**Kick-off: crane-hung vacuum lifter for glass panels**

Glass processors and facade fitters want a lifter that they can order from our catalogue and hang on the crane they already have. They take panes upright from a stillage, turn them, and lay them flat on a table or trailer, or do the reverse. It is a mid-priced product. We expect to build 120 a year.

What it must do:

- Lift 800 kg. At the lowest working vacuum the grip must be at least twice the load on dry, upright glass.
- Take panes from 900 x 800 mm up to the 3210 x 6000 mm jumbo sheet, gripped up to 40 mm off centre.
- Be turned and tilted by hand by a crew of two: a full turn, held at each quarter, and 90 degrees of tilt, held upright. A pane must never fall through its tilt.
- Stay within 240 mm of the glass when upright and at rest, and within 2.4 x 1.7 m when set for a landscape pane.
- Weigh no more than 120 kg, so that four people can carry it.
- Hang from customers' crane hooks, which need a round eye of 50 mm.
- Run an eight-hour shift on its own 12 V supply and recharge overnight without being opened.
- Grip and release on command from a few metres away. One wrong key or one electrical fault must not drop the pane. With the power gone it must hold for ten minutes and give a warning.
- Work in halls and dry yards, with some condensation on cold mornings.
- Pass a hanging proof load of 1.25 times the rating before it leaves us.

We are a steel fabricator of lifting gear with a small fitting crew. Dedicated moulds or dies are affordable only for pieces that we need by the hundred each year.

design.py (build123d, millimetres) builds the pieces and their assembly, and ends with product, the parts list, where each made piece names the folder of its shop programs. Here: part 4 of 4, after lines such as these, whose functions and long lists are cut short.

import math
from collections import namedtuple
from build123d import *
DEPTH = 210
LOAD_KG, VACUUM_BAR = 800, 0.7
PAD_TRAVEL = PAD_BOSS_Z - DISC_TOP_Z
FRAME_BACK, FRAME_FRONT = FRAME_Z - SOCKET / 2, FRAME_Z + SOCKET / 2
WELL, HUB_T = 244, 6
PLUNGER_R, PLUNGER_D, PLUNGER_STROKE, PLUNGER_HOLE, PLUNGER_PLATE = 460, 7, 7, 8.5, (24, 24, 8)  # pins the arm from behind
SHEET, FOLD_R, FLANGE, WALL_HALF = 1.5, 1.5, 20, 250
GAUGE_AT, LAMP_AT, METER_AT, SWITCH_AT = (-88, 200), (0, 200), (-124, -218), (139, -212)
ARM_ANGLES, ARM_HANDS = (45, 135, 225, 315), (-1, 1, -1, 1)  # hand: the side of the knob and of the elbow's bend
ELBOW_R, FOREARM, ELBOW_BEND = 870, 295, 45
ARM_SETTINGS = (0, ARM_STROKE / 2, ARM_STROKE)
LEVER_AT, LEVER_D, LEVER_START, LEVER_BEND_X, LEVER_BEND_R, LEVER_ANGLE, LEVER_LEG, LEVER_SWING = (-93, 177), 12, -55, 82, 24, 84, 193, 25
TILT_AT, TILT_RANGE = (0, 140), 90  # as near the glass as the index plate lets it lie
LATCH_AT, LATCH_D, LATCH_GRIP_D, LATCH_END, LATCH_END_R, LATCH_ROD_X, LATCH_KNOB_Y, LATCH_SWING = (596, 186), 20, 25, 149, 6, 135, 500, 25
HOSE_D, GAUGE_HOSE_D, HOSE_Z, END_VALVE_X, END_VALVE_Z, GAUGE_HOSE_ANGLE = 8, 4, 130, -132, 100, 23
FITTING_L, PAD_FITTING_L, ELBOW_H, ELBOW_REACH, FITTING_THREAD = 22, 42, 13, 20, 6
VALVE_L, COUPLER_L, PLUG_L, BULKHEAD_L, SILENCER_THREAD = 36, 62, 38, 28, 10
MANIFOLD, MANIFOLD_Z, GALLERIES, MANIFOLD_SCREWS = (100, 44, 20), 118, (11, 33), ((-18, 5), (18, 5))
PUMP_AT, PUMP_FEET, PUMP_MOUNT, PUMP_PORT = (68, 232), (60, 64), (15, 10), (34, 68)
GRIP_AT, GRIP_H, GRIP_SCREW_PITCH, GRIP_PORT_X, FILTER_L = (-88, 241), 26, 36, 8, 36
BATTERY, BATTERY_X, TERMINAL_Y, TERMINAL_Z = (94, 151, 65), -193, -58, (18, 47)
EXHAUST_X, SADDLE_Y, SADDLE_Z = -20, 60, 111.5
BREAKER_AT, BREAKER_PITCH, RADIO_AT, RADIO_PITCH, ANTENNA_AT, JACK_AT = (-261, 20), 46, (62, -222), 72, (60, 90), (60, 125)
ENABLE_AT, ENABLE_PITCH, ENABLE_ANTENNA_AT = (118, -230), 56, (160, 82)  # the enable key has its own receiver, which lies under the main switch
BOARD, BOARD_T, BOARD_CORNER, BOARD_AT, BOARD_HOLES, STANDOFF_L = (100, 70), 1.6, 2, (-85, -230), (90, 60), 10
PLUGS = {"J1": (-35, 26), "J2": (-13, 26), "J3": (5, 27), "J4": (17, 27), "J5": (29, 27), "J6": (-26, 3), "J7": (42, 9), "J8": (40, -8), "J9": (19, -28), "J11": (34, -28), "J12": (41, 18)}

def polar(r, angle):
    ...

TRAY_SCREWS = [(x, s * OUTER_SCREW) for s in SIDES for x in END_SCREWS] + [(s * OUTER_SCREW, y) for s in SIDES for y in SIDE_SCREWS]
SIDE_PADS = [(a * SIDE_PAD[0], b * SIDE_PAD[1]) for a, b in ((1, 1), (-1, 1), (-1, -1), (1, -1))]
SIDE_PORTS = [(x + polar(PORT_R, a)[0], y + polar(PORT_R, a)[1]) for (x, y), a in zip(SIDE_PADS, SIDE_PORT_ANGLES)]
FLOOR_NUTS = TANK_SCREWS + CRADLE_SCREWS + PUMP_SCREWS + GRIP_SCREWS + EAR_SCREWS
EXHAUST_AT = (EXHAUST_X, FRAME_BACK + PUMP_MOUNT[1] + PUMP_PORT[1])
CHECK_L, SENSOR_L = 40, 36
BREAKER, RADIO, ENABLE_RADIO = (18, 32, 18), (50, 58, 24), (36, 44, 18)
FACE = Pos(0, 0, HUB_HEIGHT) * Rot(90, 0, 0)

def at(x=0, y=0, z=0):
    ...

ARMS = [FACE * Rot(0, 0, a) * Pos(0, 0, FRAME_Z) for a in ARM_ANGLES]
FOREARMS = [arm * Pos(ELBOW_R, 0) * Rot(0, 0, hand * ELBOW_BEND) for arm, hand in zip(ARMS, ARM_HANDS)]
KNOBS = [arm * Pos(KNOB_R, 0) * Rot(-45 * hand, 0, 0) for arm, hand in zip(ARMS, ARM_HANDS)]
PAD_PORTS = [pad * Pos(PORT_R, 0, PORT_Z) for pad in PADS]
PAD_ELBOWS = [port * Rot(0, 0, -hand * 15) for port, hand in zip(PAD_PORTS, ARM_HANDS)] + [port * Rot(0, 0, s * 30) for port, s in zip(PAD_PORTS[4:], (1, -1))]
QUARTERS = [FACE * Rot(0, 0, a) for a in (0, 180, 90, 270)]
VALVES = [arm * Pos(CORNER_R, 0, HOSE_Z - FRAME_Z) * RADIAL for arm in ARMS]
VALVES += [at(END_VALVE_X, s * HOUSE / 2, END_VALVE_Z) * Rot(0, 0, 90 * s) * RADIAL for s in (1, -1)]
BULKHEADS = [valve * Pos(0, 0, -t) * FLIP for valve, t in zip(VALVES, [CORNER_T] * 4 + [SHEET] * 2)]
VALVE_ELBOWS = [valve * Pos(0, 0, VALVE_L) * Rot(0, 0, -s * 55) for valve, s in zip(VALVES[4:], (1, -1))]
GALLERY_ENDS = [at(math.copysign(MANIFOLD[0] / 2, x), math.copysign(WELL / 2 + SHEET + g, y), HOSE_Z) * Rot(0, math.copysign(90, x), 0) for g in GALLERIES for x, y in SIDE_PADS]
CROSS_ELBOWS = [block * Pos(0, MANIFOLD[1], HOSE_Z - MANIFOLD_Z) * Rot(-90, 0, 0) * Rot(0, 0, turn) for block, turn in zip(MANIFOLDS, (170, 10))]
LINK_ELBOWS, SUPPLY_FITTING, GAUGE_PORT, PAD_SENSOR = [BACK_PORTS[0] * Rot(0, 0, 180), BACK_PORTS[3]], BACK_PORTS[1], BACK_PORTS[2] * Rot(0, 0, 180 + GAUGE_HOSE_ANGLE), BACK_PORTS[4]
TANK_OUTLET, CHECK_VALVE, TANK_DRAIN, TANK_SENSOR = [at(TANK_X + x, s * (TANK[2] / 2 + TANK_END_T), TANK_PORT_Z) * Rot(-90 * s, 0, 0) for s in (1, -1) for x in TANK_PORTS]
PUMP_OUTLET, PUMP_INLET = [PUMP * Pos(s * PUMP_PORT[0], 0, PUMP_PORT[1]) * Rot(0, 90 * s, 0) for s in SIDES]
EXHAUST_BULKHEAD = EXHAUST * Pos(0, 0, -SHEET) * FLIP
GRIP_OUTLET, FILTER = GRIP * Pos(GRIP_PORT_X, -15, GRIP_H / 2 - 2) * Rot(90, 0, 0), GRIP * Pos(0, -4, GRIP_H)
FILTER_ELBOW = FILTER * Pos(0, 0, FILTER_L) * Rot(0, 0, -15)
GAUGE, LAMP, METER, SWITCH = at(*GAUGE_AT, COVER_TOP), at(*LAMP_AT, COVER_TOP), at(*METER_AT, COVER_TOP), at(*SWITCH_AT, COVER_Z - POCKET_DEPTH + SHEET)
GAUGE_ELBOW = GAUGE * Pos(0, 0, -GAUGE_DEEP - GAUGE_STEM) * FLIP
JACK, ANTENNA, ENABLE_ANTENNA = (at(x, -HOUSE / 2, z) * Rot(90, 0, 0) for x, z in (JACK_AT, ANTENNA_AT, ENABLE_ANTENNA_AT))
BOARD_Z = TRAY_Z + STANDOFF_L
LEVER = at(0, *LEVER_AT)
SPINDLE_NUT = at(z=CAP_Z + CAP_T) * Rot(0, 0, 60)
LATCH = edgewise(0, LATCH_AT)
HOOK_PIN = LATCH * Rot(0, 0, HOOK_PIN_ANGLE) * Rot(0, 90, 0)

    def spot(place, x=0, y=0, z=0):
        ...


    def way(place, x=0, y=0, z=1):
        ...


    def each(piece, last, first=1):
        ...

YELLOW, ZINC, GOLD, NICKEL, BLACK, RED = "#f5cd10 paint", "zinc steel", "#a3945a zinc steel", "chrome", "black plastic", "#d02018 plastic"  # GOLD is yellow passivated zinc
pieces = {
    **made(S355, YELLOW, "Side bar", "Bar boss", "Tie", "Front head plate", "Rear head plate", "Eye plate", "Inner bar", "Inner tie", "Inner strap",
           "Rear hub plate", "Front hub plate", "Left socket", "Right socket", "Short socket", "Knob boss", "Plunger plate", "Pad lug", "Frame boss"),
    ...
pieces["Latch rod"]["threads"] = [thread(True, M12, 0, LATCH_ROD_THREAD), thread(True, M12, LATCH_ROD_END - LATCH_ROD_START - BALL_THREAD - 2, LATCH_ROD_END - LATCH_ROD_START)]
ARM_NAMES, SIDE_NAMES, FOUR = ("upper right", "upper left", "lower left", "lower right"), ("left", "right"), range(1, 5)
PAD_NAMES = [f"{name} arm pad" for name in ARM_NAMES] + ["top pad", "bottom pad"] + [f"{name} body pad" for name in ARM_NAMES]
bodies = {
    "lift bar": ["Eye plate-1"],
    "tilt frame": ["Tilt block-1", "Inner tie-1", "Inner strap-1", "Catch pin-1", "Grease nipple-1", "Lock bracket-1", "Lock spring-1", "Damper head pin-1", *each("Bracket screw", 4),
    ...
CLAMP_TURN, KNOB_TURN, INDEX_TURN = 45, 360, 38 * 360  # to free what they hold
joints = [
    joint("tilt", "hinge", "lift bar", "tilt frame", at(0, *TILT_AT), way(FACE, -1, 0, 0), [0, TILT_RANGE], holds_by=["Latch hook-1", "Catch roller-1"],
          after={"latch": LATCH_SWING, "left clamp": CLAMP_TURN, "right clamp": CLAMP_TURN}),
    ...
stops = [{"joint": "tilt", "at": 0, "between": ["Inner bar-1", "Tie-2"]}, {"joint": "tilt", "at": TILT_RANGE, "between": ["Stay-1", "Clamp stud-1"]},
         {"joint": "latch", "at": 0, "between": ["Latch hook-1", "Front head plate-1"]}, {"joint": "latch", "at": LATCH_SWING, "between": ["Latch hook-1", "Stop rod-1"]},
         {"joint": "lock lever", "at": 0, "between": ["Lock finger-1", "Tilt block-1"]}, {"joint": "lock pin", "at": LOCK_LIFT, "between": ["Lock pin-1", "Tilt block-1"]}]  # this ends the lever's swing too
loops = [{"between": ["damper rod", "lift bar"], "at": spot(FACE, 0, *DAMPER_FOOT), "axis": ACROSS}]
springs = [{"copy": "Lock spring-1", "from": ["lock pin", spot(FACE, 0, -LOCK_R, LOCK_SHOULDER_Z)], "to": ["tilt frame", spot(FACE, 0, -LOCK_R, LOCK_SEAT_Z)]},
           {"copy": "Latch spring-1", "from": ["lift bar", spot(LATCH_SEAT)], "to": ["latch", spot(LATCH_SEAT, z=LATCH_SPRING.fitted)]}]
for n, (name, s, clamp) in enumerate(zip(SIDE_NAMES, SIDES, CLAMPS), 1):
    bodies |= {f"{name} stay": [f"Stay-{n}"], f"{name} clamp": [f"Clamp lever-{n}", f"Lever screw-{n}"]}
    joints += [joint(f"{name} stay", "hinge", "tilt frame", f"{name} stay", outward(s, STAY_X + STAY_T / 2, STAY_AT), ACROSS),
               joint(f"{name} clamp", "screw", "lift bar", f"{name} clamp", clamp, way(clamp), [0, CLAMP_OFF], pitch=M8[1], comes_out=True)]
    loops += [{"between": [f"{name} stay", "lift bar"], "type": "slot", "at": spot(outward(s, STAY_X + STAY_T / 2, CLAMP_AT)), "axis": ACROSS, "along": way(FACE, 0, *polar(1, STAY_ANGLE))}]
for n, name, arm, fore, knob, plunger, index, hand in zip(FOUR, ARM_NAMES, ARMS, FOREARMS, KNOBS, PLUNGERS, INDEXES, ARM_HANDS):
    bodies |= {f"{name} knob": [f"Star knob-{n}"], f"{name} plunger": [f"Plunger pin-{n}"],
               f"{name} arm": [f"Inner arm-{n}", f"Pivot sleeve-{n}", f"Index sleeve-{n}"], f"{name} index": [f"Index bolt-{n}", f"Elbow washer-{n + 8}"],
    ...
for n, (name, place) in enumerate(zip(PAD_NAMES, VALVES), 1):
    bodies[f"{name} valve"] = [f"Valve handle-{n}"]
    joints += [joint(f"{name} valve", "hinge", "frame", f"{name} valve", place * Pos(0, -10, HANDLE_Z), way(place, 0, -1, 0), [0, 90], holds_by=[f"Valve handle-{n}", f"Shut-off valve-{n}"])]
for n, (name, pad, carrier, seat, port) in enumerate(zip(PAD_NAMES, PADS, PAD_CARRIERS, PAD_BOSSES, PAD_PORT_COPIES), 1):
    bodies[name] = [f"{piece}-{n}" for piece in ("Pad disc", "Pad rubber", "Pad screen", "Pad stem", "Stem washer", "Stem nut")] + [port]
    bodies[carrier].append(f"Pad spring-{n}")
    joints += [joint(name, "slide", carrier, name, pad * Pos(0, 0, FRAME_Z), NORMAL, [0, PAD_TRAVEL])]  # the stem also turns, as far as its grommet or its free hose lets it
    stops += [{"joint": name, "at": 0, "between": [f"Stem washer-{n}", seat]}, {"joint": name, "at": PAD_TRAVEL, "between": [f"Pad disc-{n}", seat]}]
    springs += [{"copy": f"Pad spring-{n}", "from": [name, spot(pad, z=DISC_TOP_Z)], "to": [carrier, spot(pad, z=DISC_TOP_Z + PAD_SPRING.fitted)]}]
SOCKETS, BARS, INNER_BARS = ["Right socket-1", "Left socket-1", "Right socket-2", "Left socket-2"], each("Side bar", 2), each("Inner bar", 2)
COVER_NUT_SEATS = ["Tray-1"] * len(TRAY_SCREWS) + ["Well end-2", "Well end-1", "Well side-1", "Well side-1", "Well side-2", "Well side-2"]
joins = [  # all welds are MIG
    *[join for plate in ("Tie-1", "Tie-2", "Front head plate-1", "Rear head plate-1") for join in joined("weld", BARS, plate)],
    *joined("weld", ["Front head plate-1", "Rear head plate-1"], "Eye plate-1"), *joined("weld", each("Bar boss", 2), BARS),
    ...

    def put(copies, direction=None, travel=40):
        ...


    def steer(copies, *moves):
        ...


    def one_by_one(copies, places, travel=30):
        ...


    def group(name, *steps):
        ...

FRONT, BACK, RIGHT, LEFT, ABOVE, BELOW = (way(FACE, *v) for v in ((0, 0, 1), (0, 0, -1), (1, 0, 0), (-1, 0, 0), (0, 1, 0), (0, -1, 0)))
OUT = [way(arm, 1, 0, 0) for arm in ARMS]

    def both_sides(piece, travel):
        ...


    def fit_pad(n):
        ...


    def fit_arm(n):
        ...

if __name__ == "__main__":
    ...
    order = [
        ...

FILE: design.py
        put([f"Pad lug-{2 * n - 1}" for n in FOUR], BACK, 50), put([f"Pad lug-{2 * n}" for n in FOUR], FRONT, 50),
        *[step for n, piece in enumerate(each("Well end", 2) + each("Well side", 2)) for step in (
            group(f"well {n + 1}", put(piece), put([f"Cover nut-{k}" for k, seat in enumerate(COVER_NUT_SEATS, 1) if seat == piece], BACK, 10)), put(f"@well {n + 1}", FRONT, 70))],
        group("tray", put("Tray-1"), *[steer(f"Cover nut-{n}", (0, 0, -10), (-x / 5, -y / 5, 0), (0, 0, 40)) for n, (x, y) in enumerate(TRAY_SCREWS, 1)],
              put(each("Floor nut", len(FLOOR_NUTS)) + each("Standoff", 4), BACK, 20)), put("@tray", BACK, 120),
        *[put(f"Handrail-{n}", way(quarter, 0, 1, 0), 70) for n, quarter in enumerate(QUARTERS, 1)], put(each("Corner plate", 4), FRONT, 60), *one_by_one(each("Knob boss", 4), KNOBS),
        put(each("Plunger plate", 4), BACK, 20), *[put(f"Socket cap-{n}", OUT[n - 1], 20) for n in FOUR],
        # Spindle, pad arms and body pads
        put("Spindle-1", BACK, 180), put(each("Spindle screw", 4), BACK), put("Index plate-1", FRONT, 120), put(each("Index screw", 4), FRONT),
        put("Bearing seal-1", FRONT, 90), put("Bearing cone-1", FRONT, 90), put(each("Grommet", 4), BACK, 20),
        *[step for n, direction in ((1, ABOVE), (2, BELOW)) for step in (
            group(f"pad arm {n}", put(f"Pad arm-{n}"), put(f"Pad arm boss-{n}", direction)), put(f"@pad arm {n}", direction, 260))],
        put(each("Pad arm bolt", 2), FRONT, 120), put(each("Pad arm washer", 2), BACK, 30), put(each("Pad arm nut", 2), BACK, 30), *[step for n in range(5, 11) for step in fit_pad(n)],
        # Vacuum and electrical equipment
        put(each("Wire saddle", 4)[::2], LEFT, 20), put(each("Wire saddle", 4)[1::2], RIGHT, 20),
        group("grip valve", put("Grip valve-1"), put("Straight fitting-12", way(GRIP_OUTLET))), put("@grip valve", FRONT, 110), put(each("Grip valve screw", 2), FRONT, 110),
        put("Filter-1", FRONT, 90), put("Elbow fitting-5", FRONT),
        put("Silencer-1", ABOVE, 20), steer("Bulkhead fitting-7", (0, -25, 0), (0, 0, 60)),
        put(each("Pump mount", 4), FRONT, 110), group("pump", put("Pump-1"), put("Straight fitting-11", RIGHT), put("Straight fitting-13", LEFT)), put("@pump", FRONT, 110), put(each("Pump screw", 4), FRONT, 110),
        group("tank", put("Tank shell-1"), put("Tank end-1", ABOVE), put("Tank end-2", BELOW), put("Tank foot-1", ABOVE), put("Tank foot-2", BELOW),
              put(["Straight fitting-10", "Check valve-1"], ABOVE), put(["Drain plug-1", "Vacuum sensor-1"], BELOW)), put("@tank", FRONT, 110), put(each("Tank screw", 4), FRONT, 110),
        put(["Battery-1", "Breaker-1", "Radio receiver-1", "Enable receiver-1", "Control board-1"], FRONT, 110), group("cradle", put("Battery cradle-1"), put("Battery foam-1", BACK, 80)), put("@cradle", FRONT, 110),
        put(each("Cradle screw", 4) + each("Ear screw", 6) + each("Board screw", 4), FRONT, 110),
        put("Antenna-1", BELOW), steer("Antenna nut-1", (0, 30, 0), (0, 0, 70)), put("Enable antenna-1", BELOW), steer("Antenna nut-2", (0, 30, 0), (0, 0, 70)), put("Charge socket-1", BELOW), put("Socket nut-1", ABOVE, 20),
        *[step for n, (valve, inner) in enumerate(zip(VALVES, BULKHEADS), 1) for step in (
            put([f"Shut-off valve-{n}", f"Valve handle-{n}"], way(valve), 20), {"put": [f"Bulkhead fitting-{n}"], "path": [[25 * v for v in way(inner)], [90 * v for v in FRONT]]},
            put([f"Coupler-{n}", f"Coupler plug-{n}"] if n in FOUR else f"Valve elbow-{n - 4}", way(valve), 15))],
        group("upper manifold", put("Upper manifold-1"), put(["Straight fitting-1", "Straight fitting-5"], RIGHT), put(["Straight fitting-2", "Straight fitting-6"], LEFT),
              put("Elbow fitting-1", ABOVE), put(["Elbow fitting-3", "Gauge port elbow-1", "Straight fitting-9"], BACK)),
        steer("@upper manifold", (0, 20, 0), (0, 0, 70)),
        group("lower manifold", put("Lower manifold-1"), put(["Straight fitting-4", "Straight fitting-8"], RIGHT), put(["Straight fitting-3", "Straight fitting-7"], LEFT),
              put("Elbow fitting-2", BELOW), put("Elbow fitting-4", BACK), put("Vacuum sensor-2", BACK)),
        steer("@lower manifold", (0, -20, 0), (0, 0, 70)),
        put(each("Manifold screw", 2), BELOW, 20), put(each("Manifold screw", 4, 3), ABOVE, 20),
        group("upper cover", put("Upper cover-1"), put(["Vacuum gauge-1", "Gauge dial-1", "Gauge pointer-1"], FRONT, 50), put(["Alarm lamp-1", "Rating plate-1"], FRONT, 50),
              put(each("Plate rivet", 4), FRONT, 10), put(["Gauge ring-1", "Lamp ring-1"], BACK, 50), put("Gauge elbow-1", BACK)),
        group("lower cover", put("Lower cover-1"), put("Switch pocket-1", BACK), put(["Battery meter-1", "Meter dial-1", "Meter pointer-1"], FRONT, 50), put("Load plate-1", FRONT), put("Meter ring-1", BACK, 50),
              put(["Switch front-1", "Switch knob-1"], FRONT, 50), put("Main switch-1", BACK)),
        put("@upper cover", FRONT, 90), put("@lower cover", FRONT, 90), put(each("Cover screw", 20), FRONT),
        # Tilt frame with rotation lock, catch and damper
        group("tilt frame", put("Tilt block-1"), put(INNER_BARS, ABOVE), put(["Inner tie-1", "Inner strap-1"], BACK, 70), put("Grease nipple-1", ABOVE, 10),
              put("Bearing cup-1", BACK), put("Bearing cup-2", FRONT), put("Lock spring-1", BACK, 60), put("Lock pin-1", BACK, 90), put("Lock dowel-1", RIGHT),
              put("Lock finger-1", BELOW), put("Lock bracket-1", BELOW, 60), put(each("Bracket screw", 2), LEFT), put(each("Bracket screw", 4, 3), RIGHT),
              put("Catch roller-1", ABOVE), put(each("Catch spacer", 2), ABOVE), put("Catch pin-1", RIGHT, 110), put(each("Catch pin clip", 2), FRONT, 60),
              put(["Damper body-1", "Damper rod-1"], FRONT, 60), put("Damper head pin-1", RIGHT, 100), put(each("Head pin screw", 2), FRONT, 20),
              # The lift bar, with latch and stays, is pinned to it on the bench
              group("lift bar", put("Tie-1"), put(BARS, BACK), put(["Tie-2", "Front head plate-1"], FRONT), put("Eye plate-1", BACK), put("Rear head plate-1", BACK), *both_sides("Bar boss", 20),
                    put("Tilt bush-1", RIGHT, 30), put("Tilt bush-2", LEFT, 30), *both_sides("Latch bush", 20),
                    group("hook", put("Latch hook-1"), put("Latch spring-1", BACK)), put("@hook", BELOW, 80), put("Spring guide-1", BACK, 60), put("Latch spacer-1", BELOW), put("Latch shaft-1", RIGHT, 150),
                    put("Hook pin-1", way(HOOK_PIN), 60), put("Latch rod-1", BELOW), put("Ball knob-1", BELOW),
                    put(each("Friction washer", 4, 3), BACK, 50), put(each("Stay", 2), BACK, 50), put(each("Friction washer", 2), BACK, 50), put("Clamp stud-1", RIGHT, 40), put("Clamp stud-2", LEFT, 40),
                    put(["Clamp lever-1", "Lever screw-1"], LEFT, 30), put(["Clamp lever-2", "Lever screw-2"], RIGHT, 30)),
              {**put("@lift bar", FRONT, 120), "turn": {"at": spot(LATCH), "axis": LEFT, "angle": 17}},  # hooked over the catch roller and swung down
              *both_sides("Tilt pin", 45), put(each("Pin set screw", 2), FRONT, 25), put("Damper foot pin-1", RIGHT, 145), put(each("Foot pin screw", 2), FRONT, 15),
              put(each("Stay washer", 2), ABOVE), put(each("Stay nut", 2), ABOVE), *both_sides("Stay screw", 60), put("Stop rod-1", RIGHT, 170), put(each("Stop rod clip", 2), BELOW, 20)),
        # It is set on the rear cone, and the nut adjusts the front one
        put("@tilt frame", FRONT, 120), put("Bearing cone-2", FRONT, 50), put("Bearing seal-2", FRONT), put("Hub cap-1", FRONT), put("Spindle nut-1", FRONT), put("Nut set screw-1", way(SPINDLE_NUT, 0, -1, 0), 15),
        put("Lock lever-1", RIGHT, 130), put("Finger pin-1", BELOW), put("Ball knob-2", way(LEVER, *polar(1, LEVER_ANGLE), 0)),
        # Arms
        *[step for n in FOUR for step in fit_arm(n)],
    ]

    def cable(d, finish, *stations, radius=0):
        """A run from corner to corner, each rounded; a station is a point on the face, a place, or (body, place)."""
        stations = [s if isinstance(s, tuple) and isinstance(s[0], str) else ("frame", s if isinstance(s, Location) else at(*s)) for s in stations]
        points = [place.position for _, place in stations]
        legs = [b - a for a, b in zip(points, points[1:])]
        path = [(stations[0][0], points[0], legs[0])]
        for (body, _), corner, come, go in zip(stations[1:], points[1:], legs, legs[1:]):
            reach = (radius or 3.2 * d) * math.tan(math.radians(come.get_angle(go) / 2))
            reach = min(reach, 0.48 * come.length, 0.48 * go.length) if radius else reach
            path += [(body, corner - come.normalized() * reach, come), (body, corner + go.normalized() * reach, go)]
        path += [(stations[-1][0], points[-1], legs[-1])]
        return {"d": d, "finish": finish, "through": [[body, [round(v, 2) for v in point], [round(v, 4) for v in along.normalized()]] for body, point, along in path]}

    def hose(*stations, radius=0, d=HOSE_D):
        return cable(d, "#dcdcd6 plastic", *stations, radius=radius)

    def mouth(fitting, length=FITTING_L):
        return fitting * Pos(0, 0, length - 8)

    def spout(fitting, out=ELBOW_REACH - 8):
        return fitting * Pos(out, 0, ELBOW_H)

    def socket_of(plug_name, z, dx=0):
        """The last corner over a plug of the board, and the plug."""
        x, y = BOARD_AT[0] + PLUGS[plug_name][0] + dx, BOARD_AT[1] + PLUGS[plug_name][1]
        return (x, y, z), (x, y, BOARD_Z + BOARD_T)

    # Air: pads, shut-off valves, manifolds, grip valve, filter, tank, check valve, pump
    # The gauge's hose and the leads of lamp, meter and switch each have a loop, so that a cover lifts 120 mm before they are undone
    INNER_Y, OUTER_Y = (WELL / 2 + SHEET + g for g in GALLERIES)
    hoses = []
    for n, (name, arm, fore, hand) in enumerate(zip(ARM_NAMES, ARMS, FOREARMS, ARM_HANDS)):
        a, b = (math.copysign(1, v) for v in SIDE_PADS[n])
        coupling, beside = VALVES[n] * Pos(0, 0, VALVE_L + COUPLER_L), f"{name} forearm"
        hoses += [hose(mouth(coupling, PLUG_L), coupling * Pos(0, 0, PLUG_L + 20), arm * Pos(590, -16 * hand, 32), (beside, fore * Pos(-125, 10 * hand, -34)), (beside, fore * Pos(-20, -64 * hand, -36)),
                       (beside, fore * Pos(110, -84 * hand, -38)), (PAD_NAMES[n], spout(PAD_ELBOWS[n], 70)), (PAD_NAMES[n], spout(PAD_ELBOWS[n])), radius=400),
                  hose(mouth(GALLERY_ENDS[n + 4]), (198 * a, OUTER_Y * b, HOSE_Z), (216 * a, 216 * b, HOSE_Z), mouth(BULKHEADS[n], BULKHEAD_L)),
                  hose(mouth(GALLERY_ENDS[n]), (202 * a, INNER_Y * b, HOSE_Z), (*SIDE_PORTS[n], HOSE_Z), (PAD_NAMES[n + 6], mouth(PAD_PORTS[n + 6], PAD_FITTING_L)))]
    for n, s in enumerate((1, -1)):
        hoses += [hose(spout(CROSS_ELBOWS[n]), spout(CROSS_ELBOWS[n], 134), (END_VALVE_X, 240 * s, END_VALVE_Z), mouth(BULKHEADS[n + 4], BULKHEAD_L)),
                  hose(spout(VALVE_ELBOWS[n]), spout(VALVE_ELBOWS[n], 38), (PAD_NAMES[n + 4], spout(PAD_ELBOWS[n + 4], 48)), (PAD_NAMES[n + 4], spout(PAD_ELBOWS[n + 4])))]
    LOW_Z = MANIFOLD_Z - ELBOW_H
    hoses += [hose(spout(LINK_ELBOWS[0]), (-137, INNER_Y, LOW_Z), (-137, -INNER_Y, LOW_Z), spout(LINK_ELBOWS[1])),
              hose(spout(GAUGE_PORT), spout(GAUGE_PORT, 56), (-66, 188, 80), (-112, 188, 78), (-112, 216, 78), (-36, 216, 78), spout(GAUGE_ELBOW, 52), spout(GAUGE_ELBOW), d=GAUGE_HOSE_D),
              hose(mouth(SUPPLY_FITTING), SUPPLY_FITTING * Pos(0, 0, 54.5), GRIP_OUTLET * Pos(0, 0, 50), mouth(GRIP_OUTLET)),
              hose(spout(FILTER_ELBOW), spout(FILTER_ELBOW, 45), (-12, 200, 106), (35, 182, 106), TANK_OUTLET * Pos(0, 0, 77), mouth(TANK_OUTLET)),
              hose(mouth(CHECK_VALVE, CHECK_L), CHECK_VALVE * Pos(0, 0, 80), PUMP_INLET * Pos(0, 0, 62), mouth(PUMP_INLET)),
              hose(mouth(PUMP_OUTLET), (EXHAUST_X, PUMP_AT[1], EXHAUST_AT[1]), mouth(EXHAUST_BULKHEAD, BULKHEAD_L))]

    # 12 V rail: battery 9 Ah, through the 10 A breaker and the main switch to J1, 1.25 mm2; 4.5 A running, 12 A for the moment in which the pump starts.
    # Auxiliary 12 V rail: from J1 through F1, 1.1 A, to J3, J5, J6, J8 and the regulator.
    # 5 V rail: regulator on the board, 40 mA, for the sensors. Held rail: from it through D5, backed by 1 F, for the controller and the board's own buzzer, which warns of a lost supply.
    # Pump, 4 A: F3, 5 A, which trips on a stall, Q1 and J2. Grip coil, 0.25 A for one second: Q2 and J3. Alarm lamp, 40 mA: Q4 and J5.
    # Release coil, 0.25 A: J4, between the enable receiver's contact and Q3, so that it takes two keys held together and no single fault vents the pads.
    # Radio receiver, grip and release, and enable receiver: J8. Battery meter: J6. Tank sensor, which runs the pump: J7. Pad sensor, which gives the alarm: J12.
    # Charge socket, 1 A: J9, diode, F2 and J11 to the live side of the main switch, so the battery charges with the lifter off. No two plugs are alike.
    # The main switch cuts the pump and the coils; the bistable valve and the check valve leave the pads holding.
    TERMINAL_X, STUD_Z, (SWITCH_X, SWITCH_Y) = BATTERY_X - BATTERY[0] / 2 - 5, FRAME_BACK + BREAKER[2] + 8, (SWITCH_AT[0], SWITCH_AT[1] - 21)
    MINUS_Z, PLUS_Z = (FRAME_BACK + z for z in TERMINAL_Z)
    RADIO_TOP, ENABLE_TOP, COIL_TOP, (BX, BY) = FRAME_BACK + RADIO[2], FRAME_BACK + ENABLE_RADIO[2], FRAME_BACK + GRIP_H - 2, BREAKER_AT

    def switch_loop(x, z):
        """From beside the main switch round to its terminals."""
        return (x, -280, z), (SWITCH_X, -280, z), (SWITCH_X, SWITCH_Y, z)

    wires = [
        cable(3, RED, (TERMINAL_X, TERMINAL_Y, PLUS_Z), (BX, TERMINAL_Y, PLUS_Z), (BX, BY - 8, PLUS_Z), (BX, BY - 8, STUD_Z)),
        cable(3, RED, (BX, BY + 8, STUD_Z), (BX, BY + 8, 126), (BX, -100, 126), (-148, -112, 122), (-120, -168, 101), (104, -168, 101), *switch_loop(104, 101)),
        cable(3, RED, *reversed(switch_loop(98, 96)), (98, -173, 101), (-92, -173, 101), *socket_of("J1", 90, -2)),
        cable(3, RED, *reversed(switch_loop(112, 90)), (88, -252, 90), (66, -250, 104.5), *socket_of("J11", 104.5, -2)),
        cable(3, BLACK, (TERMINAL_X, TERMINAL_Y, MINUS_Z), (-270, TERMINAL_Y, MINUS_Z), (-270, TERMINAL_Y, 120), (-250, -106, 120), (-154, -120, 117), (-128, -168, 100), (-106, -186, 80), *socket_of("J1", 80, 2)),
        cable(5, BLACK, (134, 208, 92.5), (134, 172, 102.5), (134, -150, 102.5), (105, -178, 107), (-60, -178, 107), *socket_of("J2", 95)),
        cable(4, BLACK, (-120, GRIP_AT[1], COIL_TOP), (-120, GRIP_AT[1], 94), (-116, 175, 102), (-128, 140, 113), (-128, -144, 113), (-100, -153, 106), (-84, -162, 86), *socket_of("J3", 86)),
        cable(4, BLACK, (-40, GRIP_AT[1], COIL_TOP), (-40, GRIP_AT[1], 90), (-46, 270, 90), (-128, 262, 88), (-128, 178, 95), (-134, 150, 119), (-128, 100, 119), (-128, -146, 119), (-90, -146, 116), (-70, -160, 88),
              *socket_of("J4", 88)),
        cable(4, BLACK, (11, LAMP_AT[1], 126), (40, 194, 124), (140, 196, 120), (140, 169, 120), (86, 169, 120), (86, 142, 117), (130, 142, 113), (130, -145, 113), (90, -184, 113), (-25, -187, 113),
              *socket_of("J5", 98)),
        cable(4, BLACK, METER * Pos(0, -26, -24), (METER_AT[0], -276, 123), (-78, -276, 112), (-78, -246, 100), *socket_of("J6", 96)),
        cable(4, BLACK, TANK_SENSOR * Pos(0, 0, SENSOR_L), TANK_SENSOR * Pos(0, 0, SENSOR_L + 15), (160, -157, 119), (82, -157, 119), (70, -194, 119), (20, -214, 110), *socket_of("J7", 110)),
        cable(4, BLACK, PAD_SENSOR * Pos(0, -8, SENSOR_L - 6), PAD_SENSOR * Pos(0, -28, SENSOR_L - 6), *socket_of("J12", 88)),
        cable(4, BLACK, (48, -238, RADIO_TOP), (48, -238, 114), *socket_of("J8", 114, -2.5)),
        cable(4, BLACK, (106, -215, ENABLE_TOP), (106, -215, 84), (60, -220, 84), (34, -224, 109), *socket_of("J8", 109, 2.5)),
        cable(3, BLACK, (130, -246, ENABLE_TOP), (130, -246, ENABLE_ANTENNA_AT[1]), ENABLE_ANTENNA * Pos(0, 0, -32), ENABLE_ANTENNA * Pos(0, 0, -9)),
        cable(4, BLACK, JACK * Pos(0, 0, -13), JACK * Pos(0, 0, -35), *socket_of("J9", JACK_AT[1])),
        cable(3, BLACK, (76, -230, RADIO_TOP), (76, -230, ANTENNA_AT[1]), ANTENNA * Pos(0, 0, -32), ANTENNA * Pos(0, 0, -9)),
    ]

    flows = [{"of": "air", "bar": VACUUM_BAR, "in": spot(start), "out": spot(end), "bore": bore} for start, end, bore in (
        (GALLERY_ENDS[0], SUPPLY_FITTING, 5), (GALLERY_ENDS[2], LINK_ELBOWS[1], 5), (TANK_OUTLET, CHECK_VALVE, 4))]

    def all_arms(joint_name, value):
        return {f"{name} {joint_name}": value for name in ARM_NAMES}

    def move(seconds, *parts):
        return {"move": {name: value for part in parts for name, value in part.items()}, "seconds": seconds}

    clamps = lambda turn: {f"{name} clamp": turn for name in SIDE_NAMES}
    show = [
        move(0.4, all_arms("knob", KNOB_TURN), all_arms("plunger", PLUNGER_STROKE), all_arms("index", INDEX_TURN)), move(1.2, all_arms("slide", -ARM_SETTINGS[1]), all_arms("elbow", ELBOW_BEND)),
        move(0.4, all_arms("knob", 0), all_arms("plunger", 0), all_arms("index", 0)),
        move(0.3, dict.fromkeys(PAD_NAMES, PAD_TRAVEL)), move(0.3, {"lock lever": LEVER_SWING}), move(1.5, {"rotation": 90}), move(0.3, {"lock lever": 0, "latch": LATCH_SWING}, clamps(CLAMP_TURN)),
        move(2, {"tilt": TILT_RANGE}), move(0.4, {"latch": 0}, clamps(0), dict.fromkeys(PAD_NAMES, 0)),
    ]

    product = {
        "name": "Vacuum lifter for glass, 10 pads, 800 kg",
        "yearly": 120,
        "pieces": pieces,
        "bodies": bodies,
        "joins": joins,
        "joints": joints,
        "stops": stops,
        "loops": loops,
        "followers": [{"joint": "lock pin", "between": ["Lock dowel-1", "Lock finger-1"], "toward": -1}],
        "springs": springs,
        "order": order,
        "cables": hoses + wires,
        "show": show,
        "drives": [],  # every axis is moved by hand
        "tools": [{"on": "Spindle-1", "at": spot(FACE), "payload_kg": LOAD_KG}],
        "stands": False,
        "mounted": ["Eye plate-1"],
        "carries": [{"on": each("Pad disc", 10), "newtons": round(LOAD_KG * 9.81)}],
        "spec": {"grams": 95300, "size": [2120, DEPTH, 1530], "volts": 12, "flows": flows},
    }
